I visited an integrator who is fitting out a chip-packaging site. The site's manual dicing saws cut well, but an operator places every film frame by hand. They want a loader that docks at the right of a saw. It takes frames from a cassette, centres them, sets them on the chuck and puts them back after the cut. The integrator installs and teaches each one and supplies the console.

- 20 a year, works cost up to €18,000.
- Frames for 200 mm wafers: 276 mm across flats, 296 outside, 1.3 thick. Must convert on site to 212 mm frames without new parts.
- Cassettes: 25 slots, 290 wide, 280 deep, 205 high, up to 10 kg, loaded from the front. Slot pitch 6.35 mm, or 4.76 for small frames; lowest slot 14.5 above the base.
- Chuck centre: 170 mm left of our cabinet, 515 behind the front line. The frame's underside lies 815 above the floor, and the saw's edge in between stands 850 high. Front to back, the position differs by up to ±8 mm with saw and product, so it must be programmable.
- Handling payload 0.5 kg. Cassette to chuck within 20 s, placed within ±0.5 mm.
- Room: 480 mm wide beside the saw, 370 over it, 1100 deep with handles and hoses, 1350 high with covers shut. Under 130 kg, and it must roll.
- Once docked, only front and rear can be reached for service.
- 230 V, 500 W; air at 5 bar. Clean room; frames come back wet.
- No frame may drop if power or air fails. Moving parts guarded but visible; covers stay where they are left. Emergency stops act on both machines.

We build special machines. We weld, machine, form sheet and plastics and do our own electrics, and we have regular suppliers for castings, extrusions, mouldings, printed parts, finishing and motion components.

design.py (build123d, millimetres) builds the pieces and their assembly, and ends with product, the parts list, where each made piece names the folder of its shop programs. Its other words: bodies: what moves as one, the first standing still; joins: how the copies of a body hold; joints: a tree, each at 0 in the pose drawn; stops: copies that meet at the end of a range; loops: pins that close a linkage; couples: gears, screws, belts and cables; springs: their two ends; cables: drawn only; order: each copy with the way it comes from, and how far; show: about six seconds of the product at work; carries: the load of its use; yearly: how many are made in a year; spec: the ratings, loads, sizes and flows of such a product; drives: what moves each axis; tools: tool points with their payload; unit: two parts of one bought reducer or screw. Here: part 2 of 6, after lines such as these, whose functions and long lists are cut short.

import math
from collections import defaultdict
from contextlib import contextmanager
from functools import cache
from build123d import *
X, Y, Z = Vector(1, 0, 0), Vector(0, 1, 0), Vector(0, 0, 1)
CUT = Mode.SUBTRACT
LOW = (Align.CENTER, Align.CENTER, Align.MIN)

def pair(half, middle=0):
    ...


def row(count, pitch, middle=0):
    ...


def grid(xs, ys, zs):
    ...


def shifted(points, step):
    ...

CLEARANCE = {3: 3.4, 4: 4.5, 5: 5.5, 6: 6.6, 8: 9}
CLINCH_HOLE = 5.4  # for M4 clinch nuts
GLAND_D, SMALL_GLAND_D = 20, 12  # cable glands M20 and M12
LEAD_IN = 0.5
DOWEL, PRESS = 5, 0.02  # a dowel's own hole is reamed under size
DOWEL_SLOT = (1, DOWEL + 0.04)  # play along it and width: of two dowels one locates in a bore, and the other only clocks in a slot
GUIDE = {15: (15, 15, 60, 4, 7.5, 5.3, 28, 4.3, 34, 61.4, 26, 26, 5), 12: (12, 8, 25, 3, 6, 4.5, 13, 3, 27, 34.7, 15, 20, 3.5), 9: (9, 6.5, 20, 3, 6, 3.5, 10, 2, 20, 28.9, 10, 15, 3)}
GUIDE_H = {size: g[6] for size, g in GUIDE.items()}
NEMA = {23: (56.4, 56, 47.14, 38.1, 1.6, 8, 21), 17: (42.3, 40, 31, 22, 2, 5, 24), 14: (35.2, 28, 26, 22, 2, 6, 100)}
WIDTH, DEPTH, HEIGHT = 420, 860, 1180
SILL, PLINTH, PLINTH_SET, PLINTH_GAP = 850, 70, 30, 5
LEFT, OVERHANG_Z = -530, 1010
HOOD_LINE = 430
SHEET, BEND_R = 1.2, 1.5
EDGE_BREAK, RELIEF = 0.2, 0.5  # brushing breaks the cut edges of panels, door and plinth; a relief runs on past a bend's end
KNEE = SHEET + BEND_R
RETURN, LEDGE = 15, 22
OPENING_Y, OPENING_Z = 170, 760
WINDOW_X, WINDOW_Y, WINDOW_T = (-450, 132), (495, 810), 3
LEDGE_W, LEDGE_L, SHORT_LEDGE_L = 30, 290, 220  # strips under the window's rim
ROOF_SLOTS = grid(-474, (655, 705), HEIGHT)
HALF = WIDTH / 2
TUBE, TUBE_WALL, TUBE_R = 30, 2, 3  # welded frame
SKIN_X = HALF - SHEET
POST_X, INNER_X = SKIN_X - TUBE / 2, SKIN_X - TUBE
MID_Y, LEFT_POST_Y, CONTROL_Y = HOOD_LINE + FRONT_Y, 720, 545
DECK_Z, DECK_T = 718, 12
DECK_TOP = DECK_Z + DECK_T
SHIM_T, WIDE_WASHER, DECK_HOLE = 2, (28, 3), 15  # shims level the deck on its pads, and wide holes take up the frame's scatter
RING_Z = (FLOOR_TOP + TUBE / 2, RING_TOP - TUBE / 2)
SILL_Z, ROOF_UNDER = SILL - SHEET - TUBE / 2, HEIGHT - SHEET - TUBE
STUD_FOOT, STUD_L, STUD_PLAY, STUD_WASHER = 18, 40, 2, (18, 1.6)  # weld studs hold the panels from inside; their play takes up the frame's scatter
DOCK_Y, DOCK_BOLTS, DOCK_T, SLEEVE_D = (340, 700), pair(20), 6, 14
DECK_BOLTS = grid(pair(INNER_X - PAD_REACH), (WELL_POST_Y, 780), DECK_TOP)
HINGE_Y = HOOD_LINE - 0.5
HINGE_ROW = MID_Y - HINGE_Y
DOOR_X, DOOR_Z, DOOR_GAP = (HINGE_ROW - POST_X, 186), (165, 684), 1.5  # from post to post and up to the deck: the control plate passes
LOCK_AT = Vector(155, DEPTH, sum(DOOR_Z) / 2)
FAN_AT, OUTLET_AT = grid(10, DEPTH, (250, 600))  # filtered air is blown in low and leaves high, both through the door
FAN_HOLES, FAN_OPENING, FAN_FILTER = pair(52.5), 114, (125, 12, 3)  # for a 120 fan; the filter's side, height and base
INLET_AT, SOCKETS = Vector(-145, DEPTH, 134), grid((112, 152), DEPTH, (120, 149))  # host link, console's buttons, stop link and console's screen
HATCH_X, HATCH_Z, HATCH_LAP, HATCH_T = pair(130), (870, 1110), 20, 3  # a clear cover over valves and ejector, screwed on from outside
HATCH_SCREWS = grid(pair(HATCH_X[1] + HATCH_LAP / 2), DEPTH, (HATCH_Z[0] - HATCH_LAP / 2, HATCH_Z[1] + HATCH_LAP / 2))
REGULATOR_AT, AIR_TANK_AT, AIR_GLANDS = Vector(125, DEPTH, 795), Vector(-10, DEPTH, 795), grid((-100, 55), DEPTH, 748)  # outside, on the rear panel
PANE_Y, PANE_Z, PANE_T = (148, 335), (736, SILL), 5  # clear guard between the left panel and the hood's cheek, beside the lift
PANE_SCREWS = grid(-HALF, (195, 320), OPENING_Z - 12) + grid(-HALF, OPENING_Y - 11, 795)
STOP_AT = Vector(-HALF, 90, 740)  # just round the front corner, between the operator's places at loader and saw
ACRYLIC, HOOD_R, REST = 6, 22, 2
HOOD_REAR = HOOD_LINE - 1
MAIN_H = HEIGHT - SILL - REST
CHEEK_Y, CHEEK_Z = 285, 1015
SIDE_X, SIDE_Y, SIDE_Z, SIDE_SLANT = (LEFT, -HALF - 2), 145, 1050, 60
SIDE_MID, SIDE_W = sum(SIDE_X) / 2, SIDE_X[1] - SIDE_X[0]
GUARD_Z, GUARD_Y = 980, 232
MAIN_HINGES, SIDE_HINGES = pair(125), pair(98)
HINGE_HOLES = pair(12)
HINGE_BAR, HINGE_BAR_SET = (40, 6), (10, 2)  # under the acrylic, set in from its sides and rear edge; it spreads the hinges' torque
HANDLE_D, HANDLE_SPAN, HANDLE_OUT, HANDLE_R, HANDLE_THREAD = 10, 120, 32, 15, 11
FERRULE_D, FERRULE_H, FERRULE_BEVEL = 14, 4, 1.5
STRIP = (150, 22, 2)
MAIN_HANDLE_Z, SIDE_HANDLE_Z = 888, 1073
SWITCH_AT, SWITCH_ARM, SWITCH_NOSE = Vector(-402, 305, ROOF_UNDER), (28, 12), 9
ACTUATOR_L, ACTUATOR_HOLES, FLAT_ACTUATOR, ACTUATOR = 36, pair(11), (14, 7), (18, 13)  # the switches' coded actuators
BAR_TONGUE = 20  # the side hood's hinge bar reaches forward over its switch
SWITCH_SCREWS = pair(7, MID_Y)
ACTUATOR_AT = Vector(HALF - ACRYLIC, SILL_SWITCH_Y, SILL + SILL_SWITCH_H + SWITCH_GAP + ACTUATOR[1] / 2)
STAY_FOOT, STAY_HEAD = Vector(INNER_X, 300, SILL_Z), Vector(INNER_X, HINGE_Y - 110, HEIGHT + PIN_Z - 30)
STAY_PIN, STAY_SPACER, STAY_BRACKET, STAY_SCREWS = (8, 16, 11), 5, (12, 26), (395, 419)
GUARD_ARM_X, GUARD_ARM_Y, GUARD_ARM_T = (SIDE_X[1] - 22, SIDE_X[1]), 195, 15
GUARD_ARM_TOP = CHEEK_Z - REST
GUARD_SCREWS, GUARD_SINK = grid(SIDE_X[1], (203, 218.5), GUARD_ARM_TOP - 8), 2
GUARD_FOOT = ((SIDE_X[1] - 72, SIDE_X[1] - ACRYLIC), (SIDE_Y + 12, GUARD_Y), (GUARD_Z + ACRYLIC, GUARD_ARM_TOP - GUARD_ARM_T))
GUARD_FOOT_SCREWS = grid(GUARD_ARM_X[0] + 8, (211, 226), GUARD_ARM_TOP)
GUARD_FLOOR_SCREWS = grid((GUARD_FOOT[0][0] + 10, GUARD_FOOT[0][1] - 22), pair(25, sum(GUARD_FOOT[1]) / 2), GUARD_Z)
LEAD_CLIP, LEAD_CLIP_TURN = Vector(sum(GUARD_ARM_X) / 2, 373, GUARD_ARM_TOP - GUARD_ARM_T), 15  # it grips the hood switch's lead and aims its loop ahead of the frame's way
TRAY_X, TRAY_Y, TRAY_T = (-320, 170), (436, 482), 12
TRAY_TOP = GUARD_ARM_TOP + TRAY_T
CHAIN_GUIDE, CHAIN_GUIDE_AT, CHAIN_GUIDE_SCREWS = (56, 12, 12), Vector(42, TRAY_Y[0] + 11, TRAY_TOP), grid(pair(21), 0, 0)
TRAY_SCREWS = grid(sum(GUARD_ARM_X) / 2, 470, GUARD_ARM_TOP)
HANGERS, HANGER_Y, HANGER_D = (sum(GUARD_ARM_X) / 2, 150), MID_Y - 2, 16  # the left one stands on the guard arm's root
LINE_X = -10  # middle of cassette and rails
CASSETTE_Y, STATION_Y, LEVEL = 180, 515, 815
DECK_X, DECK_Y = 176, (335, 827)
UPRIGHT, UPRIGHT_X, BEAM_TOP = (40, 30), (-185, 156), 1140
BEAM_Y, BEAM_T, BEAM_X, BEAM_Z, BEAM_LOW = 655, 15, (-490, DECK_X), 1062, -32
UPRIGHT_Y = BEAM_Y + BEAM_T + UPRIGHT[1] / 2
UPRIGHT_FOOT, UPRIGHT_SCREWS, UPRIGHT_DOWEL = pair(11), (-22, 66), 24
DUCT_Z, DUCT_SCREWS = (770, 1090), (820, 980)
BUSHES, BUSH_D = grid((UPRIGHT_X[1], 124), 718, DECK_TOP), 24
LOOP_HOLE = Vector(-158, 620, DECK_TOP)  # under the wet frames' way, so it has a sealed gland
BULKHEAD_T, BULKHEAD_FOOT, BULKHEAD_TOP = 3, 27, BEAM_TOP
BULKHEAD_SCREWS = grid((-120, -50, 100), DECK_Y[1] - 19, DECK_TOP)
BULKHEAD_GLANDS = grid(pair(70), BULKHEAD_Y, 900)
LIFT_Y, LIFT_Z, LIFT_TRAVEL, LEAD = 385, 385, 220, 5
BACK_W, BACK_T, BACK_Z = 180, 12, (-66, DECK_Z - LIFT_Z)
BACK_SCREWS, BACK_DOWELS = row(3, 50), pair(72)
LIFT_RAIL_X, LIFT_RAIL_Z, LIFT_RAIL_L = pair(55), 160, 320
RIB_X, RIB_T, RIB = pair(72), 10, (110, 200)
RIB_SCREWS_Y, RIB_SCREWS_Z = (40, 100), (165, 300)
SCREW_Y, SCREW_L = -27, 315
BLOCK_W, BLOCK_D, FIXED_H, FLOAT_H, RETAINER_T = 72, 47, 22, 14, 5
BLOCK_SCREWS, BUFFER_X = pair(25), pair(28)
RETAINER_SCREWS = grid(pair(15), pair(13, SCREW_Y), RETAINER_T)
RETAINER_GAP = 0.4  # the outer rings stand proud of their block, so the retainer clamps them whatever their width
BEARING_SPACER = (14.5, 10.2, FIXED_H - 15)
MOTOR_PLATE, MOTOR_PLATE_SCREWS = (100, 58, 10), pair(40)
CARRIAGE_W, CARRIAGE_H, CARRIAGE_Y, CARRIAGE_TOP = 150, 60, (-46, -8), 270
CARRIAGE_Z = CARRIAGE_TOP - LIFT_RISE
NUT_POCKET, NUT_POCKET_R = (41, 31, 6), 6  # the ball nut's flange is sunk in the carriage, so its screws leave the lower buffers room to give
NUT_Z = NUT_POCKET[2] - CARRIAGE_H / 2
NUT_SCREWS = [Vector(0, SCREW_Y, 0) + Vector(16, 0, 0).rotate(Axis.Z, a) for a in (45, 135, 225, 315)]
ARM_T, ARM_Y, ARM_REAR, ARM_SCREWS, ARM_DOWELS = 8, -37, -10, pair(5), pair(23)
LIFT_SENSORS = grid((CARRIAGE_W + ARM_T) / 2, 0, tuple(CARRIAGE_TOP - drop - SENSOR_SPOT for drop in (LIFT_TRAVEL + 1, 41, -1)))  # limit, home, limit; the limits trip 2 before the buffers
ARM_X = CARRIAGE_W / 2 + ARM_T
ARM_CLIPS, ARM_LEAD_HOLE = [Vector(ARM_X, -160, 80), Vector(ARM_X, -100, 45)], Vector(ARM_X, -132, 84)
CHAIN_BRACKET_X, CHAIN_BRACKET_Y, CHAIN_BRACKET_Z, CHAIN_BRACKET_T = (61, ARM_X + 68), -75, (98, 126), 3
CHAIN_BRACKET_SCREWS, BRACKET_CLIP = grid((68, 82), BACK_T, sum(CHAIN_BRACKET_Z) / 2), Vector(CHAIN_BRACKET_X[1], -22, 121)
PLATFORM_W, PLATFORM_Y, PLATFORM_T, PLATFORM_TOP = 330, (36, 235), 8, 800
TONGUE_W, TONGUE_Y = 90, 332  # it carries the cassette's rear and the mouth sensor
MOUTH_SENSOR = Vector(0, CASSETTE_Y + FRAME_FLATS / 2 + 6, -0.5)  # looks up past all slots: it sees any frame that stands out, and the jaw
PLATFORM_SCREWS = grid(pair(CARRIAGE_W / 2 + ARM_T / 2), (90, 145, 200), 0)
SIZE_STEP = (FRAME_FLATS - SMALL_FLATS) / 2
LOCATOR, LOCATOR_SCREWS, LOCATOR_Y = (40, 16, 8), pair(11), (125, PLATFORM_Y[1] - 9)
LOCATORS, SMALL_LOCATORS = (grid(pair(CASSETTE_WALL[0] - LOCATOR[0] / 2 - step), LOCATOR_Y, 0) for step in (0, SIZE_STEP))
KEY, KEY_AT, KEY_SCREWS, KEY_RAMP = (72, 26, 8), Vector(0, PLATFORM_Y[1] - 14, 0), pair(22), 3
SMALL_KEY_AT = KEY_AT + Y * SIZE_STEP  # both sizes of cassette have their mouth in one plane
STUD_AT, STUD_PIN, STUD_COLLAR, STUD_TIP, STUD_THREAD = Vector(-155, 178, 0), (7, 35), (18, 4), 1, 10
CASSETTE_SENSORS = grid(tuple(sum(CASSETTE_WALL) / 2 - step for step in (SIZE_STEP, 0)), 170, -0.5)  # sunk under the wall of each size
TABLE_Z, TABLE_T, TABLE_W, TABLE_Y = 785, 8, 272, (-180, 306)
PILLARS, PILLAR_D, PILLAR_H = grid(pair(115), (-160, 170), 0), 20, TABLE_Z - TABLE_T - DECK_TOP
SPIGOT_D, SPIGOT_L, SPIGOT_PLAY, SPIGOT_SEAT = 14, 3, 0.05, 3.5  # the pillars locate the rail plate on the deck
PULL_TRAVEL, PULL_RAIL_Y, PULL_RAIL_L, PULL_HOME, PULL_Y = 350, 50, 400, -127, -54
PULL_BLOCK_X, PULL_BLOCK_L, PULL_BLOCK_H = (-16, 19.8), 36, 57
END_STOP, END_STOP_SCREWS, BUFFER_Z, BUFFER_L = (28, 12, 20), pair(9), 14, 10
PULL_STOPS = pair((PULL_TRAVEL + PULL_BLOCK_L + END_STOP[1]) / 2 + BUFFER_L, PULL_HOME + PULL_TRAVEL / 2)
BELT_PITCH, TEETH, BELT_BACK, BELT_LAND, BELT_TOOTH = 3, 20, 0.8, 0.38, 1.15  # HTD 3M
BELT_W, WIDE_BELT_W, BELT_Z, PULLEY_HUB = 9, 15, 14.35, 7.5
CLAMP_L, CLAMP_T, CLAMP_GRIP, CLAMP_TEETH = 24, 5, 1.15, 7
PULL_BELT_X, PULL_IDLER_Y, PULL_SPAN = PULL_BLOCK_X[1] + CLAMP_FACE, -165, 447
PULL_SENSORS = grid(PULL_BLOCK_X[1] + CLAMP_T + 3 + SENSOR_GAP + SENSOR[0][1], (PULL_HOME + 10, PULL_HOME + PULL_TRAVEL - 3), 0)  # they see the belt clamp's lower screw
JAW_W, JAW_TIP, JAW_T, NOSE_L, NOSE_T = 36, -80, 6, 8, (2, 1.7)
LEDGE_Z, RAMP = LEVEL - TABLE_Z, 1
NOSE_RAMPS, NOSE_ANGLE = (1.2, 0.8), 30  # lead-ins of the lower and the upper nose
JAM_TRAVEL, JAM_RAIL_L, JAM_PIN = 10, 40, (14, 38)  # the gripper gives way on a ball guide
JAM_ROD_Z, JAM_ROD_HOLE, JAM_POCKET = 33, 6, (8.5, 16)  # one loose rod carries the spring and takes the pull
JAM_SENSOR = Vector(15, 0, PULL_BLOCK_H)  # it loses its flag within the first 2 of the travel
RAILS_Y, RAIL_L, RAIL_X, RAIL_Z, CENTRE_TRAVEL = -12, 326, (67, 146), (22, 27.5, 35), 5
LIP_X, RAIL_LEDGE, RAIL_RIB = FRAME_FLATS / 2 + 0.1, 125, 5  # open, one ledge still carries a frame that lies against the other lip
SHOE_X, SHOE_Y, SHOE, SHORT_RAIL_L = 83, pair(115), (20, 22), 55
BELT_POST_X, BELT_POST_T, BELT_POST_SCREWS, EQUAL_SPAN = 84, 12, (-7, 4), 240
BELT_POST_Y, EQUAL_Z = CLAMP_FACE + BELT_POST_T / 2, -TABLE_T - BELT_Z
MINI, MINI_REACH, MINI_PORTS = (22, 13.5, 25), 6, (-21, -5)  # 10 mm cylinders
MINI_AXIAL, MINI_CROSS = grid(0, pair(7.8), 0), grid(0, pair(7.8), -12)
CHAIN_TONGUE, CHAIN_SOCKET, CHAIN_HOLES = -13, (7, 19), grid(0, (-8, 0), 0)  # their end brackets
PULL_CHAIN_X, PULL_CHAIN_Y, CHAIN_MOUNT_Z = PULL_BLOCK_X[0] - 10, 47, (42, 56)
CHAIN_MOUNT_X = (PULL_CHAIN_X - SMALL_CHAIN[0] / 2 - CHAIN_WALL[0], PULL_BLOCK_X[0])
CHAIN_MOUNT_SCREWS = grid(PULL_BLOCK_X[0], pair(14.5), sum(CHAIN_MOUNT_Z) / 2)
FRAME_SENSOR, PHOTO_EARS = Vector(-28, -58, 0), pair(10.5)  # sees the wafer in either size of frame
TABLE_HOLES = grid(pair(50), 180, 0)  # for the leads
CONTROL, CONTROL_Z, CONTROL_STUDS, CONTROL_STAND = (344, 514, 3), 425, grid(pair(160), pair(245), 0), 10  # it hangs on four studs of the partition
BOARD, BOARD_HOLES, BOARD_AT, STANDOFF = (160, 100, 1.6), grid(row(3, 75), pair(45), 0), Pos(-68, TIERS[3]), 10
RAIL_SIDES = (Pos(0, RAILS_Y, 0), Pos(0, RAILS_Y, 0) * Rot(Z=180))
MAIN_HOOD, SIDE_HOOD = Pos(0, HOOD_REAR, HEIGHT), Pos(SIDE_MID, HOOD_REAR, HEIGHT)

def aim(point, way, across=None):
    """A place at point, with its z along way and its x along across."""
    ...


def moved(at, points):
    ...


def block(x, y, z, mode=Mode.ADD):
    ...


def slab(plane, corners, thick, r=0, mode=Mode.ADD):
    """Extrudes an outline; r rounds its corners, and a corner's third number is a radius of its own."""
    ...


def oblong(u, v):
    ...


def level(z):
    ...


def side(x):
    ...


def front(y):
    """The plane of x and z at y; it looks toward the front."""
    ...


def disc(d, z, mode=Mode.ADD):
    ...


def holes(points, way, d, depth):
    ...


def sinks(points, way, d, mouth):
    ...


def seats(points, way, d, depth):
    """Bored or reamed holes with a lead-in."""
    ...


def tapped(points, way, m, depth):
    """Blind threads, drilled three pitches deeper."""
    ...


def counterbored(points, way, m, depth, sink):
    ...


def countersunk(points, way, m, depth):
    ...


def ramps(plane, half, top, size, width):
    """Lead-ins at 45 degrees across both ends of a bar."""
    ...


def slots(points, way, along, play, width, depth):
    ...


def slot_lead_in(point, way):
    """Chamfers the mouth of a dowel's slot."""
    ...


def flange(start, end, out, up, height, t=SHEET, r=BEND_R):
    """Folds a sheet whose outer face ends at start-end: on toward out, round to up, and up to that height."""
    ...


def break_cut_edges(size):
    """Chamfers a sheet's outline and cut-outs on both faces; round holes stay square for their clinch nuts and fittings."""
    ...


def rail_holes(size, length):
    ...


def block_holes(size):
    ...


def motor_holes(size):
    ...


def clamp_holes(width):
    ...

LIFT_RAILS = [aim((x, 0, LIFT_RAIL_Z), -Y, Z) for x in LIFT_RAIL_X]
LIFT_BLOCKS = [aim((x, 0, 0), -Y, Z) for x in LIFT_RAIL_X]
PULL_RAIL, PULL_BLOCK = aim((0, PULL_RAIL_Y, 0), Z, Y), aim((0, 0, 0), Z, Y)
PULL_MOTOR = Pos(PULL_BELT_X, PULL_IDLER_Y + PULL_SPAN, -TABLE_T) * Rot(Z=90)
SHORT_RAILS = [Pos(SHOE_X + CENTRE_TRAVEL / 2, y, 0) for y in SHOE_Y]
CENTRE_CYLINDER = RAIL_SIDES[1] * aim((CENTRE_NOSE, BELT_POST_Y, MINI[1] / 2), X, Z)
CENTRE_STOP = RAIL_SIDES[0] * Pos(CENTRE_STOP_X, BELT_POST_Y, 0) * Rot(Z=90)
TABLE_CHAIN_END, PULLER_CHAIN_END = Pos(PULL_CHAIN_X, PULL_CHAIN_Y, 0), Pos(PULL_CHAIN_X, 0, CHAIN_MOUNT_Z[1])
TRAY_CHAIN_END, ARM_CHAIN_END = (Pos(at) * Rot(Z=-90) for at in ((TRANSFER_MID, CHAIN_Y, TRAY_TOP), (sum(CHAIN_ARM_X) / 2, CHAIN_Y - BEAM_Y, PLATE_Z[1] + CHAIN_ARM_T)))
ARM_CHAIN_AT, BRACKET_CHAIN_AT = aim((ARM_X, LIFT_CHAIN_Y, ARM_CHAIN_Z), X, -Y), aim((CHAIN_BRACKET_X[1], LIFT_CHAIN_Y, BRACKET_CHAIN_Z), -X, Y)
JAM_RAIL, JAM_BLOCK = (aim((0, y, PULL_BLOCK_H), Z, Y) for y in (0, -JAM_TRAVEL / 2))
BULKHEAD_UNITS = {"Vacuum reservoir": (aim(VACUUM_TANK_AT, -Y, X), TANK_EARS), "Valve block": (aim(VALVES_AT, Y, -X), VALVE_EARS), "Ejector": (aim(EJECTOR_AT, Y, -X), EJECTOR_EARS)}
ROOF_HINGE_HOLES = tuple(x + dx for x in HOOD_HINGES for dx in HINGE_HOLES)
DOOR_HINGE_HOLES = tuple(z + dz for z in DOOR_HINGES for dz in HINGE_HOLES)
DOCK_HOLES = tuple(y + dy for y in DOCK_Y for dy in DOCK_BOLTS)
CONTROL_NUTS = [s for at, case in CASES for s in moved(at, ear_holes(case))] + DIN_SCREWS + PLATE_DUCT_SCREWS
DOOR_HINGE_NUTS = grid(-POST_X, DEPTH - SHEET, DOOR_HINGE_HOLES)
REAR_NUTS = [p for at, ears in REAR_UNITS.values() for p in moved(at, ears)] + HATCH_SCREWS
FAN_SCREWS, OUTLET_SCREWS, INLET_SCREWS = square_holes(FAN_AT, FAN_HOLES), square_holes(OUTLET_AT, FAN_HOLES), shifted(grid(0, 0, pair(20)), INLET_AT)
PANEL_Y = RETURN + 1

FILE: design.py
def make_left_panel(edge_break=EDGE_BREAK):
    low, sill, post, rear = PLINTH + KNEE, SILL - KNEE, LEFT_POST_Y - TUBE / 2, DEPTH - SHEET
    with BuildPart() as p:
        slab(side(-HALF), [(PANEL_Y, low), (rear, low), (rear, ROOF_UNDER), (post, ROOF_UNDER), (post, OPENING_Z, 10), (OPENING_Y, OPENING_Z, 10), (OPENING_Y, sill), (PANEL_Y, sill)], SHEET)
        flange((-HALF, PANEL_Y, low), (-HALF, rear, low), -Z, X, RETURN)
        flange((-HALF, PANEL_Y, sill), (-HALF, OPENING_Y, sill), Z, X, LEDGE + 2)
        holes(grid(-HALF, DOCK_HOLES, RING_Z[0]), X, CLEARANCE[8], SHEET)
        holes([STOP_AT], X, 16.2, SHEET)
        holes(PANE_SCREWS, X, CLINCH_HOLE, SHEET)
        break_cut_edges(edge_break)
    return p.part


def make_lift_guard():
    with BuildPart() as p:
        slab(side(-HALF - PANE_T), oblong(PANE_Y, PANE_Z), PANE_T, 5)
        holes(PANE_SCREWS, -X, CLEARANCE[5], PANE_T)
    return p.part


def make_rear_panel(edge_break=EDGE_BREAK):
    low, top, wing = PLINTH + KNEE, HEIGHT - SHEET, OVERHANG_Z + KNEE
    with BuildPart() as p:
        slab(front(DEPTH), [(-HALF, low), (SKIN_X, low), (SKIN_X, top), (LEFT + SHEET, top, 3), (LEFT + SHEET, wing), (-HALF, wing)], SHEET)
        flange((-INNER_X - 10, DEPTH, low), (INNER_X + 10, DEPTH, low), -Z, -Y, RETURN)
        flange((LEFT + SHEET, DEPTH, wing), (-HALF - 4, DEPTH, wing), -Z, -Y, RETURN)
        for sign in (-1, 1):  # bend reliefs
            block((sign * (INNER_X + 10), sign * (INNER_X + 12)), (DEPTH - SHEET, DEPTH), (low, low + 1.5), CUT)
        block((-HALF - 4, -HALF), (DEPTH - SHEET, DEPTH), (wing, wing + RELIEF), CUT)
        slab(front(DEPTH), oblong((DOOR_X[0] - 0.5, DOOR_X[1] + DOOR_GAP), (DOOR_Z[0] - DOOR_GAP, DOOR_Z[1] + DOOR_GAP)), SHEET, 1, CUT)
        holes(DOOR_HINGE_NUTS, Y, 4 + 2 * STUD_PLAY, SHEET)
        slab(front(DEPTH), oblong(pair(23.75, INLET_AT.X), pair(13.75, INLET_AT.Z)), SHEET, 1, CUT)  # IEC C14 with switch and fuse
        holes(INLET_SCREWS, -Y, CLEARANCE[3], SHEET)
        holes(SOCKETS, -Y, 16.2, SHEET)
        slab(front(DEPTH), oblong(HATCH_X, HATCH_Z), SHEET, 6, CUT)
        holes(REAR_NUTS, -Y, CLINCH_HOLE, SHEET)
        holes(AIR_GLANDS, -Y, GLAND_D + 0.4, SHEET)
        break_cut_edges(edge_break)
    return p.part


def make_air_hatch():
    with BuildPart() as p:
        slab(front(DEPTH + HATCH_T), oblong(pair(HATCH_X[1] + HATCH_LAP), (HATCH_Z[0] - HATCH_LAP, HATCH_Z[1] + HATCH_LAP)), HATCH_T, 6)
        holes(HATCH_SCREWS, Y, CLEARANCE[5], HATCH_T)
    return p.part


def make_door(edge_break=EDGE_BREAK):
    x, z = (DOOR_X[0] + 0.5, DOOR_X[1]), (DOOR_Z[0] + KNEE, DOOR_Z[1] - KNEE)
    lip = (x[0] + 6, INNER_X - 4)
    with BuildPart() as p:
        block(x, (DEPTH - SHEET, DEPTH), DOOR_Z)
        for edge, out in zip(z, (-Z, Z)):
            block((lip[0] - 2, lip[1] + 2), (DEPTH - SHEET, DEPTH), (edge - 1.5 * out.Z, edge + KNEE * out.Z), CUT)  # bend reliefs
            block(lip, (DEPTH - SHEET, DEPTH), (edge - 1.5 * out.Z, edge))
            flange((lip[0], DEPTH, edge), (lip[1], DEPTH, edge), out, -Y, RETURN)
        holes(grid(DOOR_X[0] + HINGE_ROW, DEPTH, DOOR_HINGE_HOLES), -Y, CLEARANCE[4], SHEET)
        holes([LOCK_AT], -Y, 19.2, SHEET)
        holes([FAN_AT, OUTLET_AT], -Y, FAN_OPENING, SHEET)
        holes(FAN_SCREWS, -Y, CLEARANCE[4], SHEET)
        holes(OUTLET_SCREWS, -Y, CLINCH_HOLE, SHEET)
        break_cut_edges(edge_break)
    return p.part


def make_top_cover(edge_break=EDGE_BREAK):
    left, near, lip = LEFT + KNEE, HOOD_LINE + KNEE, HALF - LEDGE - 1
    with BuildPart() as p:
        slab(level(HEIGHT - SHEET), [(left, near + RELIEF), (left + RELIEF, near + RELIEF), (left + RELIEF, near), (lip, near), (lip, near + 1.5), (lip + 1.5, near + 1.5), (lip + 1.5, HOOD_LINE), (HALF, HOOD_LINE), (HALF, DEPTH), (left, DEPTH)], SHEET)
        flange((left, near + RELIEF, HEIGHT), (left, DEPTH, HEIGHT), -X, -Z, HEIGHT - OVERHANG_Z)
        flange((left + RELIEF, near, HEIGHT), (lip, near, HEIGHT), -Y, -Z, TUBE)
        block((LEFT, LEFT + SHEET), (HOOD_LINE, near + RELIEF), (OVERHANG_Z, HEIGHT - KNEE - 1))  # closes the corner
        slab(level(HEIGHT - SHEET), oblong(WINDOW_X, WINDOW_Y), SHEET, 3, CUT)
        slots(ROOF_SLOTS, -Z, Y, 26, 10, SHEET)
        holes(grid(ROOF_HINGE_HOLES, MID_Y, HEIGHT), -Z, CLEARANCE[4], SHEET)
        break_cut_edges(edge_break)
    return p.part


def ledge(length):
    slab(level(-SHEET), oblong(pair(LEDGE_W / 2), pair(length / 2)), SHEET, 3)


def make_window_ledge():
    with BuildPart() as p:
        ledge(LEDGE_L)
    return p.part


def make_short_ledge():
    with BuildPart() as p:
        ledge(SHORT_LEDGE_L)
    return p.part


def make_window():
    with BuildPart() as p:
        slab(level(0), oblong(pair((WINDOW_X[1] - WINDOW_X[0]) / 2 - 0.8), pair((WINDOW_Y[1] - WINDOW_Y[0]) / 2 - 0.8)), WINDOW_T, 3)
    return p.part


def make_docking_bracket():
    r, half, low = 8, 36, -62
    with BuildPart() as p:
        block((-DOCK_T, 0), pair(half), (low + r + DOCK_T + 16, 18))
        flange((0, -half, low + r + DOCK_T + 16), (0, half, low + r + DOCK_T + 16), -Z, -X, 80, DOCK_T, r)
        holes(grid(0, DOCK_BOLTS, 0), -X, CLEARANCE[8], DOCK_T)
        slots(grid(-56, DOCK_BOLTS, low + 16), Z, X, 16, CLEARANCE[8], DOCK_T)  # M8 to the host
    return p.part


# ================================================================ hoods, from the middle of their rear top edge
def hinge_holes(hinges, z):
    return grid(tuple(x + dx for x in hinges for dx in HINGE_HOLES), HINGE_Y - HOOD_REAR - HINGE_ROW, z)


def hood(width, depth, height, hinges, handle):
    block(pair(width / 2), (HOOD_R - depth, 0), (-ACRYLIC, 0))
    flange((-width / 2, HOOD_R - depth, 0), (width / 2, HOOD_R - depth, 0), -Y, -Z, height, ACRYLIC, HOOD_R - ACRYLIC)
    holes(hinge_holes(hinges, 0), -Z, CLEARANCE[4], ACRYLIC)
    holes(grid(pair(HANDLE_SPAN / 2), -depth, handle - HEIGHT), Y, CLEARANCE[5], ACRYLIC)


def cheek(depth, lower_edge):
    slab(side(0), [(0, -ACRYLIC), (ACRYLIC - depth, -ACRYLIC, HOOD_R - ACRYLIC), *lower_edge], ACRYLIC)


SIDE_DEPTH = HOOD_REAR - SIDE_Y


def make_main_hood():
    with BuildPart() as p:
        hood(WIDTH, HOOD_REAR, MAIN_H, MAIN_HINGES, MAIN_HANDLE_Z)
    return p.part


def make_right_cheek():
    with BuildPart() as p:
        cheek(HOOD_REAR, [(ACRYLIC - HOOD_REAR, -MAIN_H), (0, -MAIN_H)])
        holes(grid(0, tuple(ACTUATOR_AT.Y - HOOD_REAR + y for y in ACTUATOR_HOLES), ACTUATOR_AT.Z - HEIGHT), X, CLEARANCE[4], ACRYLIC)
    return p.part


def make_left_cheek():
    gate = CHEEK_Y - HOOD_REAR  # the frames pass behind this edge
    with BuildPart() as p:
        cheek(HOOD_REAR, [(ACRYLIC - HOOD_REAR, -MAIN_H), (gate, -MAIN_H), (gate, CHEEK_Z - HEIGHT, 6), (0, CHEEK_Z - HEIGHT)])
    return p.part


def make_side_hood():
    with BuildPart() as p:
        hood(SIDE_W, SIDE_DEPTH, HEIGHT - SIDE_Z, SIDE_HINGES, SIDE_HANDLE_Z)
    return p.part


def make_side_cheek():
    near = ACRYLIC - SIDE_DEPTH
    with BuildPart() as p:
        cheek(SIDE_DEPTH, [(near, SIDE_Z - HEIGHT), (near + SIDE_SLANT, CHEEK_Z - HEIGHT), (0, CHEEK_Z - HEIGHT)])
    return p.part


GUARD = Pos(SIDE_MID, SIDE_Y, GUARD_Z)


def make_guard_front():
    with BuildPart() as p:
        block(pair(SIDE_W / 2), (0, ACRYLIC), (0, SIDE_Z - REST - GUARD_Z))
    return p.part


def make_guard_floor():
    with BuildPart() as p:
        block(pair(SIDE_W / 2), (ACRYLIC, GUARD_Y - SIDE_Y), (0, ACRYLIC))
        holes(shifted(GUARD_FLOOR_SCREWS, -GUARD.position), Z, CLEARANCE[4], ACRYLIC)
    return p.part


def make_guard_foot():
    low, top = GUARD_FOOT[2]
    with BuildPart() as p:
        block(*GUARD_FOOT)
        holes(shifted(GUARD_FOOT_SCREWS, -Z * GUARD_ARM_T), -Z, 5, top - low)  # M5
        holes(shifted(GUARD_FLOOR_SCREWS, Z * ACRYLIC), Z, 4, top - low)  # M4
    return p.part


def guard_end():
    rear, top = GUARD_Y - SIDE_Y, GUARD_ARM_TOP - GUARD_Z
    slab(side(0), [(ACRYLIC, ACRYLIC), (rear, ACRYLIC), (rear, top), (ACRYLIC + SIDE_SLANT, top), (ACRYLIC, SIDE_Z - REST - GUARD_Z)], ACRYLIC)


def make_guard_gusset():
    with BuildPart() as p:
        guard_end()
    return p.part


def make_guard_bracket():
    with BuildPart() as p:
        guard_end()
        counterbored([Vector(ACRYLIC, s.Y - SIDE_Y, s.Z - GUARD_Z) for s in GUARD_SCREWS], -X, 3, ACRYLIC, GUARD_SINK)  # the main hood's cheek swings past
    return p.part


def make_handle():
    half = HANDLE_SPAN / 2
    with BuildPart() as p:
        with BuildLine() as bow:
            FilletPolyline((-half, 0), (-half, -HANDLE_OUT), (half, -HANDLE_OUT), (half, 0), radius=HANDLE_R)
        with BuildSketch(Plane((-half, 0, 0), z_dir=-Y)):
            Circle(HANDLE_D / 2)
        sweep(path=bow.line)
        tapped(grid(pair(half), 0, 0), -Y, 5, HANDLE_THREAD)
    return p.part


def make_handle_ferrule():
    with BuildPart() as p:
        disc(FERRULE_D, (0, FERRULE_H))
        chamfer(p.edges().sort_by(Axis.Z)[-1], FERRULE_BEVEL)
        Hole(CLEARANCE[5] / 2)
    return p.part


def make_handle_strip():
    with BuildPart() as p:
        slab(front(STRIP[2]), oblong(pair(STRIP[0] / 2), pair(STRIP[1] / 2)), STRIP[2], 1)
        holes(grid(pair(HANDLE_SPAN / 2), 0, 0), Y, CLEARANCE[5], STRIP[2])
    return p.part


BAR_UNDER = HEIGHT - ACRYLIC - HINGE_BAR[1]
STAY_BRACKET_SCREWS = grid(STAY_HEAD.X + STAY_BRACKET[0] / 2, STAY_SCREWS, BAR_UNDER)
FLAT_ACTUATOR_AT = aim((SWITCH_AT.X, SWITCH_AT.Y, BAR_UNDER), -Z, X)


def hinge_bar(width, hinges):
    (depth, thick), (aside, rear) = HINGE_BAR, HINGE_BAR_SET
    block(pair(width / 2 - aside), (-rear - depth, -rear), (-ACRYLIC - thick, -ACRYLIC))
    holes(hinge_holes(hinges, -ACRYLIC), -Z, 4, thick)  # M4


def make_main_hinge_bar():
    with BuildPart() as p:
        hinge_bar(WIDTH, MAIN_HINGES)
        holes(shifted(STAY_BRACKET_SCREWS, -MAIN_HOOD.position), Z, 4, HINGE_BAR[1])  # M4
    return p.part


def make_side_hinge_bar():
    x, y, z = FLAT_ACTUATOR_AT.position - SIDE_HOOD.position
    with BuildPart() as p:
        hinge_bar(SIDE_W, SIDE_HINGES)
        slab(level(z), oblong(pair(BAR_TONGUE / 2, x), (y - ACTUATOR_L / 2 - 2, -HINGE_BAR[0] / 2)), HINGE_BAR[1], 3)
        holes(grid(x, tuple(y + dy for dy in ACTUATOR_HOLES), z), Z, 3, HINGE_BAR[1])  # M3
    return p.part


def make_stay_bracket():
    """It is screwed under the hinge bar, and its nose bears on the hood's roof beside the cheek."""
    (thick, high), top = STAY_BRACKET, HEIGHT - ACRYLIC
    near, step, rear = STAY_HEAD.Y - 12, HOOD_REAR - HINGE_BAR_SET[1] - HINGE_BAR[0] - 6, HOOD_REAR - HINGE_BAR_SET[1]
    with BuildPart() as p:
        slab(side(STAY_HEAD.X), [(near, top - high, 5), (rear, top - high), (rear, BAR_UNDER), (step, BAR_UNDER, 4.5), (step, top), (near, top)], thick)
        holes([STAY_HEAD], X, 6, thick)  # M6
        holes(STAY_BRACKET_SCREWS, -Z, CLEARANCE[4], high - HINGE_BAR[1])
    return p.part


def make_switch_arm():
    width, thick = SWITCH_ARM
    with BuildPart() as p:
        slab(level(-thick), oblong(pair(width / 2), (-16, MID_Y + TUBE / 2 - SWITCH_AT.Y)), thick, 3)
        holes(grid(0, 0, 0), -Z, 18.2, thick)
        counterbored(grid(0, tuple(y - SWITCH_AT.Y for y in SWITCH_SCREWS), -thick), Z, 4, thick, 4.5)
    return p.part


def make_chain_tray():
    with BuildPart() as p:
        slab(level(GUARD_ARM_TOP), oblong(TRAY_X, TRAY_Y), TRAY_T, 2)
        holes(grid(HANGERS, HANGER_Y, TRAY_TOP), -Z, CLEARANCE[8], TRAY_T)
        holes(TRAY_SCREWS, Z, 5, TRAY_T)  # M5
        holes(moved(TRAY_CHAIN_END, CHAIN_HOLES), -Z, 3, TRAY_T)  # M3
        holes(shifted(CHAIN_GUIDE_SCREWS, CHAIN_GUIDE_AT), -Z, 4, TRAY_T)  # M4
    return p.part


def make_chain_guide():
    """It keeps the drag chain's loop on the tray."""
    with BuildPart() as p:
        Box(*CHAIN_GUIDE, align=LOW)
        holes(CHAIN_GUIDE_SCREWS, Z, CLEARANCE[4], CHAIN_GUIDE[2])
    return p.part


def make_guard_arm():
    (x0, x1), neck = GUARD_ARM_X, GUARD_ARM_X[1] - ACRYLIC
    with BuildPart() as p:
        slab(level(GUARD_ARM_TOP - GUARD_ARM_T), [(x0, GUARD_ARM_Y), (neck, GUARD_ARM_Y), (neck, GUARD_Y + 6, 4.5), (x1, GUARD_Y + 6), (x1, TRAY_Y[1]), (x0, TRAY_Y[1])], GUARD_ARM_T)
        counterbored(shifted(TRAY_SCREWS, -Z * GUARD_ARM_T), Z, 5, GUARD_ARM_T, 5.5)
        holes(shifted(GUARD_SCREWS, -X * ACRYLIC), -X, 3, neck - x0)  # M3
        holes(GUARD_FOOT_SCREWS, -Z, CLEARANCE[5], GUARD_ARM_T)
        holes(grid(HANGERS[0], HANGER_Y, GUARD_ARM_TOP), -Z, CLEARANCE[8], GUARD_ARM_T)
        tapped([LEAD_CLIP], Z, 3, 7)
    return p.part


# ================================================================ deck
def lift_points(xs, ys, z):
    return grid(tuple(LINE_X + x for x in xs), tuple(LIFT_Y + y for y in ys), z)


PILLAR_FEET = moved(Pos(LINE_X, STATION_Y, DECK_TOP), PILLARS)
UPRIGHT_SCREWS_UNDER = [p for x in UPRIGHT_X for p in grid(tuple(x + dx for dx in UPRIGHT_FOOT), UPRIGHT_Y, DECK_Z)]


def make_deck():
    ear, (y0, y1) = UPRIGHT_X[0] - UPRIGHT[0] / 2, pair(UPRIGHT[1] / 2, UPRIGHT_Y)
    bore, slot = lift_points(BACK_DOWELS, (BACK_T / 2,), DECK_Z)
    with BuildPart() as p:
        slab(level(DECK_Z), [(-DECK_X, DECK_Y[0]), (DECK_X, DECK_Y[0]), (DECK_X, DECK_Y[1]), (-DECK_X, DECK_Y[1]), (-DECK_X, y1 + 2), (ear, y1 + 2), (ear, y0 - 10), (-DECK_X, y0 - 10)], DECK_T, 7)
        holes(DECK_BOLTS, -Z, DECK_HOLE, DECK_T)
        counterbored(UPRIGHT_SCREWS_UNDER, Z, 6, DECK_T, 6.5)
        holes(lift_points(BACK_SCREWS, (BACK_T / 2,), DECK_TOP), -Z, CLEARANCE[6], DECK_T)
        holes(lift_points(RIB_X, RIB_SCREWS_Y, DECK_TOP), -Z, CLEARANCE[5], DECK_T)
        seats([bore], Z, DOWEL, DECK_T)
        slots([slot], Z, X, *DOWEL_SLOT, DECK_T)
        slot_lead_in(slot, Z)
        seats(grid(UPRIGHT_X, UPRIGHT_Y, DECK_TOP), -Z, DOWEL - PRESS, DECK_T)
        seats(PILLAR_FEET, -Z, SPIGOT_D, SPIGOT_SEAT)
        holes(PILLAR_FEET, -Z, 6, DECK_T)  # M6
        holes(BULKHEAD_SCREWS, -Z, 4, DECK_T)  # M4
        seats(BUSHES, -Z, BUSH_D, DECK_T)
        holes([LOOP_HOLE], -Z, SMALL_GLAND_D, DECK_T)  # M12 x 1.5
    return p.part


def make_upright():
    rail = BEAM_Z - DECK_TOP
    with BuildPart() as p:
        Box(*UPRIGHT, BEAM_TOP - DECK_TOP, align=LOW)
        tapped(grid(UPRIGHT_FOOT, 0, 0), Z, 6, 17)
        seats(grid(0, 0, 0), Z, DOWEL, 10)
        tapped(grid(0, -UPRIGHT[1] / 2, tuple(rail + z for z in UPRIGHT_SCREWS)), Y, 6, 14)
        seats(grid(0, -UPRIGHT[1] / 2, rail + UPRIGHT_DOWEL), Y, DOWEL, 10)
        tapped(grid(0, UPRIGHT[1] / 2, tuple(z - DECK_TOP for z in DUCT_SCREWS)), -Y, 4, 10)
    return p.part

def make_bulkhead():
    t = BULKHEAD_T
    with BuildPart() as p:
        slab(front(DECK_Y[1]), [(-DECK_X, DECK_TOP + 2 * t + 1), (DECK_X, DECK_TOP + 2 * t + 1), (DECK_X, BULKHEAD_TOP, 5), (-DECK_X, BULKHEAD_TOP, 5)], t)
        flange((-DECK_X, DECK_Y[1], DECK_TOP + 2 * t + 1), (DECK_X, DECK_Y[1], DECK_TOP + 2 * t + 1), -Z, -Y, BULKHEAD_FOOT, t, t + 1)
        holes(BULKHEAD_SCREWS, Z, CLEARANCE[4], t)
        for at, ears in BULKHEAD_UNITS.values():
            holes(moved(at, ears), -Plane(at).z_dir, CLINCH_HOLE, t)
        holes(BULKHEAD_GLANDS, Y, GLAND_D + 0.4, t)
    return p.part


def make_control_plate():
    with BuildPart() as p:
        slab(level(-CONTROL[2]), oblong(pair(CONTROL[0] / 2), pair(CONTROL[1] / 2)), CONTROL[2], 5)
        holes(CONTROL_STUDS, -Z, 6 + 2 * STUD_PLAY, CONTROL[2])
        holes(CONTROL_NUTS, -Z, CLINCH_HOLE, CONTROL[2])
        holes(moved(BOARD_AT, BOARD_HOLES), -Z, 3, CONTROL[2])  # M3
    return p.part


def make_io_board():
    with BuildPart() as p:
        Box(*BOARD, align=LOW)
        holes(BOARD_HOLES, Z, 3.2, BOARD[2])
    return p.part


# ================================================================ A1 lift
BEARING_BLOCK_SCREWS = grid(BLOCK_SCREWS, BACK_T, (-FIXED_H / 2, SCREW_L + FLOAT_H / 2))


def make_backplate():
    with BuildPart() as p:
        block(pair(BACK_W / 2), (0, BACK_T), BACK_Z)
        holes([s for at in LIFT_RAILS for s in moved(at, grid(rail_holes(15, LIFT_RAIL_L), 0, 0))], Y, 4, BACK_T)  # M4
        holes(BEARING_BLOCK_SCREWS, -Y, CLEARANCE[5], BACK_T)
        counterbored(grid(RIB_X, 0, RIB_SCREWS_Z), Y, 5, BACK_T, 5.5)
        holes(LIFT_SENSORS, Y, 3, BACK_T)  # M3
        holes(CHAIN_BRACKET_SCREWS, -Y, 4, BACK_T)  # M4
        tapped(grid(BACK_SCREWS, BACK_T / 2, BACK_Z[1]), -Z, 6, 15)
        seats(grid(BACK_DOWELS, BACK_T / 2, BACK_Z[1]), -Z, DOWEL - PRESS, 10)
        tapped(grid(MOTOR_PLATE_SCREWS, BACK_T / 2, BACK_Z[0]), Z, 5, 12)
    return p.part


def make_lift_rib():
    top, (reach, drop) = BACK_Z[1], RIB
    with BuildPart() as p:
        slab(side(-RIB_T / 2), [(BACK_T, top - drop), (BACK_T + 20, top - drop), (BACK_T + reach, top - 20), (BACK_T + reach, top), (BACK_T, top)], RIB_T)
        tapped(grid(0, BACK_T, RIB_SCREWS_Z), Y, 5, 15)
        tapped(grid(0, RIB_SCREWS_Y, top), -Z, 5, 15)
    return p.part


def make_fixed_bearing_block():
    top = -RETAINER_GAP
    with BuildPart() as p:
        block(pair(BLOCK_W / 2), (-BLOCK_D, 0), (-FIXED_H, top))
        seats(grid(0, SCREW_Y, top), -Z, 26, 16 - RETAINER_GAP)  # two bearings 7000, a matched pair
        holes(grid(0, SCREW_Y, 0), -Z, 21, FIXED_H)
        tapped(shifted(RETAINER_SCREWS, Z * (top - RETAINER_T)), -Z, 4, 9)
        tapped(grid(BUFFER_X, SCREW_Y, top), -Z, 4, 7)
        tapped(grid(BLOCK_SCREWS, 0, -FIXED_H / 2), -Y, 5, 15)
    return p.part


def make_bearing_retainer():
    with BuildPart() as p:
        block(pair(BLOCK_W / 2), (-BLOCK_D, -1), (0, RETAINER_T))
        holes(grid(0, SCREW_Y, 0), Z, 21, RETAINER_T)
        countersunk(RETAINER_SCREWS, -Z, 4, RETAINER_T)
        holes(grid(BUFFER_X, SCREW_Y, 0), Z, CLEARANCE[4], RETAINER_T)
    return p.part


def make_bearing_spacer():
    with BuildPart() as p:
        disc(BEARING_SPACER[0], (0, BEARING_SPACER[2]))
        Hole(BEARING_SPACER[1] / 2)
    return p.part


def make_floating_bearing_block():
    with BuildPart() as p:
        block(pair(BLOCK_W / 2), (-BLOCK_D, 0), (0, FLOAT_H))
        seats(grid(0, SCREW_Y, 0), Z, 22, FLOAT_H)  # bearing 608, free to slide
        holes(grid(BUFFER_X, SCREW_Y, 0), Z, 4, FLOAT_H)  # M4
        tapped(grid(BLOCK_SCREWS, 0, FLOAT_H / 2), -Y, 5, 15)
    return p.part


def make_lift_motor_plate():
    width, reach, thick = MOTOR_PLATE
    with BuildPart() as p:
        slab(level(0), oblong(pair(width / 2), (-reach, BACK_T)), thick, 3)
        seats(grid(0, SCREW_Y, 0), Z, NEMA[23][3] + 0.1, thick)  # NEMA 23
        holes(shifted(motor_holes(23), Y * SCREW_Y), Z, 5, thick)  # M5
        holes(grid(MOTOR_PLATE_SCREWS, BACK_T / 2, 0), Z, CLEARANCE[5], thick)
    return p.part


LIFT_BLOCK_SCREWS = [s + Y * (CARRIAGE_Y[0] + GUIDE_H[15]) for at in LIFT_BLOCKS for s in moved(at, block_holes(15))]


def make_lift_carriage():
    half, (near, far), seat = CARRIAGE_W / 2, CARRIAGE_Y, -GUIDE_H[15]
    with BuildPart() as p:
        block(pair(half), (near, seat), pair(CARRIAGE_H / 2))
        block(pair(BLOCK_W / 2), (seat, far), pair(CARRIAGE_H / 2))
        slab(level(-CARRIAGE_H / 2), oblong(pair(NUT_POCKET[0] / 2), pair(NUT_POCKET[1] / 2, SCREW_Y)), NUT_POCKET[2], NUT_POCKET_R, CUT)
        seats(grid(0, SCREW_Y, NUT_Z), Z, 24, 32)  # ball nut
        holes(grid(0, SCREW_Y, -CARRIAGE_H / 2), Z, 16, CARRIAGE_H)
        tapped(shifted(NUT_SCREWS, Z * NUT_Z), Z, 4, 12)
        counterbored(LIFT_BLOCK_SCREWS, Y, 4, seat - near, 6.5)
        for sign in (-1, 1):
            tapped(grid(sign * half, ARM_Y, ARM_SCREWS), -sign * X, 5, 14)
            seats(grid(sign * half, ARM_Y, ARM_DOWELS), -sign * X, DOWEL - PRESS, 10)
    return p.part


def make_holder_arm():
    top, half = PLATFORM_TOP - PLATFORM_T - LIFT_Z - CARRIAGE_Z, CARRIAGE_H / 2
    near, far = PLATFORM_Y[0] + 35 - LIFT_Y, PLATFORM_Y[1] - 10 - LIFT_Y
    slot, bore = grid(0, ARM_Y, ARM_DOWELS)
    with BuildPart() as p:
        slab(side(0), [(ARM_REAR, -half), (ARM_REAR, half), (-48, half, 10), (far, top), (near, top), (near, top - 26), (-70, -half, 10)], ARM_T)
        holes(grid(0, ARM_Y, ARM_SCREWS), X, CLEARANCE[5], ARM_T)
        holes([bore], X, DOWEL, ARM_T)
        slots([slot], X, Z, *DOWEL_SLOT, ARM_T)  # its flanks bear the cassette's moment
        for face, way in ((0, X), (ARM_T, -X)):  # either face may lie on the carriage
            sinks([bore + X * face], way, DOWEL, DOWEL + 2 * LEAD_IN)
            slot_lead_in(slot + X * face, way)
        tapped(grid(ARM_T / 2, ARM_REAR, 0), -Y, 3, 8)  # the sensors' target
        holes(shifted(ARM_CLIPS + moved(ARM_CHAIN_AT, CHAIN_HOLES), -X * ARM_X), X, 3, ARM_T)  # M3
        seats([ARM_LEAD_HOLE - X * ARM_X], X, 8, ARM_T)  # for the mouth sensor's lead
        tapped([Vector(ARM_T / 2, s.Y - LIFT_Y, top) for s in PLATFORM_SCREWS if s.X > 0], -Z, 4, 10)
    return p.part


def make_chain_bracket():
    (x0, x1), (z0, z1), t = CHAIN_BRACKET_X, CHAIN_BRACKET_Z, CHAIN_BRACKET_T
    knee, rear = 2 * t + 1, BACK_T + t
    with BuildPart() as p:
        block((x0, x1 + t - knee), (BACK_T, rear), (z0, z1))
        flange((x1 + t - knee, rear, z0), (x1 + t - knee, rear, z1), X, -Y, rear - CHAIN_BRACKET_Y, t, t + 1)
        holes(CHAIN_BRACKET_SCREWS, Y, CLEARANCE[4], t)
        holes([BRACKET_CLIP, *moved(BRACKET_CHAIN_AT, CHAIN_HOLES)], X, 3, t)  # M3
    return p.part


LOCATOR_HOLES = [at + X * x for at in LOCATORS for x in LOCATOR_SCREWS]
KEY_HOLES = [KEY_AT + X * x for x in KEY_SCREWS]


def make_platform():
    half, tongue, (near, far) = PLATFORM_W / 2, TONGUE_W / 2, PLATFORM_Y
    with BuildPart() as p:
        slab(level(-PLATFORM_T), [(-half, near), (half, near), (half, far), (tongue, far, 6), (tongue, TONGUE_Y), (-tongue, TONGUE_Y), (-tongue, far, 6), (-half, far)], PLATFORM_T, 2)
        countersunk(PLATFORM_SCREWS, -Z, 4, PLATFORM_T)
        holes(LOCATOR_HOLES + KEY_HOLES + [at + X * x for at in SMALL_LOCATORS for x in LOCATOR_SCREWS], -Z, 4, PLATFORM_T)  # M4
        holes([Vector(s.X, s.Y, 0) for s in CASSETTE_SENSORS], -Z, 8, PLATFORM_T)  # M8 x 1
        holes([SMALL_KEY_AT + X * x for x in KEY_SCREWS], -Z, 4, PLATFORM_T)  # M4
        holes(grid(MOUTH_SENSOR.X, MOUTH_SENSOR.Y, 0), -Z, 12, PLATFORM_T)  # M12 x 1
        holes([STUD_AT], -Z, CLEARANCE[4], PLATFORM_T)
    return p.part


def make_locator():
    length, width, height = LOCATOR
    with BuildPart() as p:
        Box(*LOCATOR, align=LOW)
        ramps(front(width / 2), length / 2, height, 2 * RAMP, width)
        slots(grid(LOCATOR_SCREWS, 0, height), -Z, X, 3, 5, height)
        slots(grid(LOCATOR_SCREWS, 0, height), -Z, X, 3, 8, 4.2)
    return p.part


def make_cassette_key():
    with BuildPart() as p:
        Box(*KEY, align=LOW)
        ramps(side(-KEY[0] / 2), KEY[1] / 2, KEY[2], KEY_RAMP, KEY[0])
        counterbored(grid(KEY_SCREWS, 0, KEY[2]), -Z, 4, KEY[2], 4.2)
    return p.part


def make_stop_stud():
    with BuildPart() as p:
        disc(STUD_PIN[0], (0, STUD_PIN[1]))
        disc(STUD_COLLAR[0], (0, STUD_COLLAR[1]))
        chamfer(p.edges().sort_by(Axis.Z)[-1], STUD_TIP)
        tapped(grid(0, 0, 0), Z, 4, STUD_THREAD)
    return p.part


# ================================================================ A2 puller, A3 jaw, A4 centring rails
def end_stop_holes(at, z):
    return moved(at, grid(END_STOP_SCREWS, 0, z))


PULL_STOPS_AT = [Pos(0, y, 0) for y in PULL_STOPS]
CENTRE_CYLINDER_SCREWS = moved(CENTRE_CYLINDER, shifted(MINI_CROSS, X * MINI[1] / 2))


def make_rail_plate():
    taps = moved(PULL_RAIL, grid(rail_holes(12, PULL_RAIL_L), 0, 0))
    taps += [s for hand in RAIL_SIDES for at in SHORT_RAILS for s in moved(hand * at, grid(rail_holes(9, SHORT_RAIL_L), 0, 0))]
    taps += [s for at in (*PULL_STOPS_AT, CENTRE_STOP) for s in end_stop_holes(at, 0)]
    taps += shifted(CENTRE_CYLINDER_SCREWS, -Z * MINI[1]) + PULL_SENSORS + moved(TABLE_CHAIN_END, CHAIN_HOLES) + [FRAME_SENSOR + Y * y for y in PHOTO_EARS]
    with BuildPart() as p:
        slab(level(-TABLE_T), oblong(pair(TABLE_W / 2), TABLE_Y), TABLE_T, 2)
        holes(taps, -Z, 3, TABLE_T)  # M3
        holes(PILLARS, -Z, CLEARANCE[6], TABLE_T)
        seats(shifted(PILLARS, -Z * TABLE_T), Z, SPIGOT_D, SPIGOT_SEAT)
        seats(TABLE_HOLES, -Z, BUSH_D, TABLE_T)
        seats(moved(PULL_MOTOR, grid(0, 0, 0)), Z, NEMA[17][3] + 0.1, TABLE_T)  # NEMA 17
        counterbored(moved(PULL_MOTOR, shifted(motor_holes(17), Z * TABLE_T)), -Z, 3, TABLE_T, 3.5)
        slots(grid(PULL_BELT_X, PULL_IDLER_Y, 0), -Z, Y, 6, 6, TABLE_T)  # the idlers are tensioned in slots
        slots(grid(pair(EQUAL_SPAN / 2), RAILS_Y, 0), -Z, X, 6, 6, TABLE_T)
        for hand in RAIL_SIDES:  # the belt posts pass here, for both sizes of frame
            way = oblong((BELT_POST_X - CLAMP_L / 2 - 2, BELT_POST_X + CLAMP_L / 2 + CENTRE_TRAVEL + 2), pair(BELT_POST_T / 2 + 2, BELT_POST_Y))
            slab(Plane(hand * Pos(0, 0, -TABLE_T)), way, TABLE_T, 4.5, CUT)
    return p.part


def make_pillar():
    with BuildPart() as p:
        disc(PILLAR_D, (0, PILLAR_H))
        chamfer(p.edges().filter_by(GeomType.CIRCLE), LEAD_IN)
        disc(SPIGOT_D - SPIGOT_PLAY, (-SPIGOT_L, PILLAR_H + SPIGOT_L))
        rims = p.edges().sort_by(Axis.Z)
        chamfer([rims[0], rims[-1]], LEAD_IN)
        Hole(CLEARANCE[6] / 2)
    return p.part


def make_guide_rail():
    (inner, outer), (under, base, lip), half = RAIL_X, RAIL_Z, RAIL_L / 2
    with BuildPart() as p:
        block(RAIL_X, pair(half), (under, base))
        block((inner, inner + RAIL_RIB), pair(half), (base, LEDGE_Z - 0.5))  # keeps the tape from sagging
        block((RAIL_LEDGE, outer), pair(half), (base, LEDGE_Z))
        ramps(side(inner), half, LEDGE_Z - 0.5, RAMP, RAIL_RIB)
        ramps(side(RAIL_LEDGE), half, LEDGE_Z, RAMP, outer - RAIL_LEDGE)
        slab(level(LEDGE_Z), [(LIP_X + 4, 4 - half), (outer, 4 - half), (outer, half - 4), (LIP_X + 4, half - 4), (LIP_X, half - 20), (LIP_X, 20 - half)], lip - LEDGE_Z)  # lip with lead-ins
        for step in (0, SIZE_STEP):
            countersunk([s + Vector(SHOE_X + step, y, base - GUIDE_H[9]) for y in SHOE_Y for s in block_holes(9)], -Z, 3, base - under)
            seats(grid(SHOE_X + step, SHOE_Y, under), Z, 3, base - under)  # dowels
        countersunk(grid(tuple(BELT_POST_X + step + x for step in (0, SIZE_STEP) for x in BELT_POST_SCREWS), BELT_POST_Y, base), -Z, 3, base - under)
    return p.part


def make_rail_shoe():
    height = RAIL_Z[0] - GUIDE_H[9]
    with BuildPart() as p:
        Box(*SHOE, height, align=LOW)
        holes(shifted(block_holes(9), -Z * GUIDE_H[9]), Z, CLEARANCE[3], height)
        seats(grid(0, 0, height), -Z, 3 - PRESS, 6.5)
    return p.part


def make_belt_post():
    half = CLAMP_L / 2
    with BuildPart() as p:
        block(pair(half), pair(BELT_POST_T / 2), (EQUAL_Z - half, RAIL_Z[0]))
        block(pair(half), (-BELT_POST_T / 2, CLAMP_GRIP - BELT_POST_T / 2), pair(BELT_W / 2 + 0.3, EQUAL_Z), CUT)
        holes(grid(0, -BELT_POST_T / 2, tuple(EQUAL_Z + z for z in clamp_holes(BELT_W))), Y, 3, BELT_POST_T)  # M3
        tapped(grid(BELT_POST_SCREWS, 0, RAIL_Z[0]), -Z, 3, 8)
        holes(grid(-half, 0, MINI[1] / 2), X, CLEARANCE[3], CLAMP_L)
    return p.part


def belt_clamp(width):
    Box(CLAMP_L, width + 15, CLAMP_T, align=LOW)
    slots(grid(row(CLAMP_TEETH, BELT_PITCH), 0, 0), Z, Y, width, 2, 1.3)  # HTD 3M teeth
    holes(grid(0, clamp_holes(width), 0), Z, CLEARANCE[3], CLAMP_T)


def make_belt_clamp():
    with BuildPart() as p:
        belt_clamp(BELT_W)
    return p.part


def make_wide_belt_clamp():
    with BuildPart() as p:
        belt_clamp(WIDE_BELT_W)
    return p.part


def make_end_stop():
    with BuildPart() as p:
        Box(*END_STOP, align=LOW)
        counterbored(grid(END_STOP_SCREWS, 0, END_STOP[2]), -Z, 3, END_STOP[2], 6)
        holes(grid(0, -END_STOP[1] / 2, BUFFER_Z), Y, 4, END_STOP[1])  # M4
    return p.part


PULL_BLOCK_SCREWS = shifted(moved(PULL_BLOCK, block_holes(12)), Z * 7)


def make_puller_carriage():
    right, y, seat = PULL_BLOCK_X[1], pair(PULL_BLOCK_L / 2), GUIDE_H[12]
    with BuildPart() as p:
        block(PULL_BLOCK_X, y, (seat, PULL_BLOCK_H))
        block((GUIDE[12][8] / 2 + 0.5, right), y, (BELT_Z - CLAMP_L / 2, seat))
        block((right - CLAMP_GRIP, right), y, pair(BELT_W / 2 + 0.3, BELT_Z), CUT)
        counterbored(shifted(PULL_BLOCK_SCREWS, Z * (PULL_BLOCK_H - seat - 7)), -Z, 3, PULL_BLOCK_H - seat, PULL_BLOCK_H - seat - 7)
        holes(grid(right, 0, BELT_Z + clamp_holes(BELT_W)[0]), -X, 3, 6)  # M3
        tapped(grid(right, 0, BELT_Z + clamp_holes(BELT_W)[1]), -X, 3, 7)
        tapped(CHAIN_MOUNT_SCREWS, X, 3, 9)
        tapped([JAM_SENSOR, *moved(JAM_RAIL, grid(rail_holes(9, JAM_RAIL_L), 0, 0))], -Z, 3, 8)
        holes(grid(0, y[0], JAM_ROD_Z), Y, JAM_ROD_HOLE, PULL_BLOCK_L)
        holes(grid(0, y[0], JAM_ROD_Z), Y, *JAM_POCKET)
        seats(grid(JAM_PIN[0], y[0], JAM_PIN[1]), Y, 4 - PRESS, 7)
    return p.part


def make_chain_mount():
    with BuildPart() as p:
        block(CHAIN_MOUNT_X, pair(PULL_BLOCK_L / 2), CHAIN_MOUNT_Z)
        holes(CHAIN_MOUNT_SCREWS, -X, CLEARANCE[3], CHAIN_MOUNT_X[1] - CHAIN_MOUNT_X[0])
        tapped(moved(PULLER_CHAIN_END, CHAIN_HOLES), -Z, 3, 7)
    return p.part


def nose_ramp(face, rise):
    """A lead-in across the jaw's tip, from its gripping face."""
    run = abs(rise) / math.tan(math.radians(NOSE_ANGLE))
    slab(side(-JAW_W / 2), [(JAW_TIP, face), (JAW_TIP + run, face), (JAW_TIP, face + rise)], JAW_W, mode=CUT)
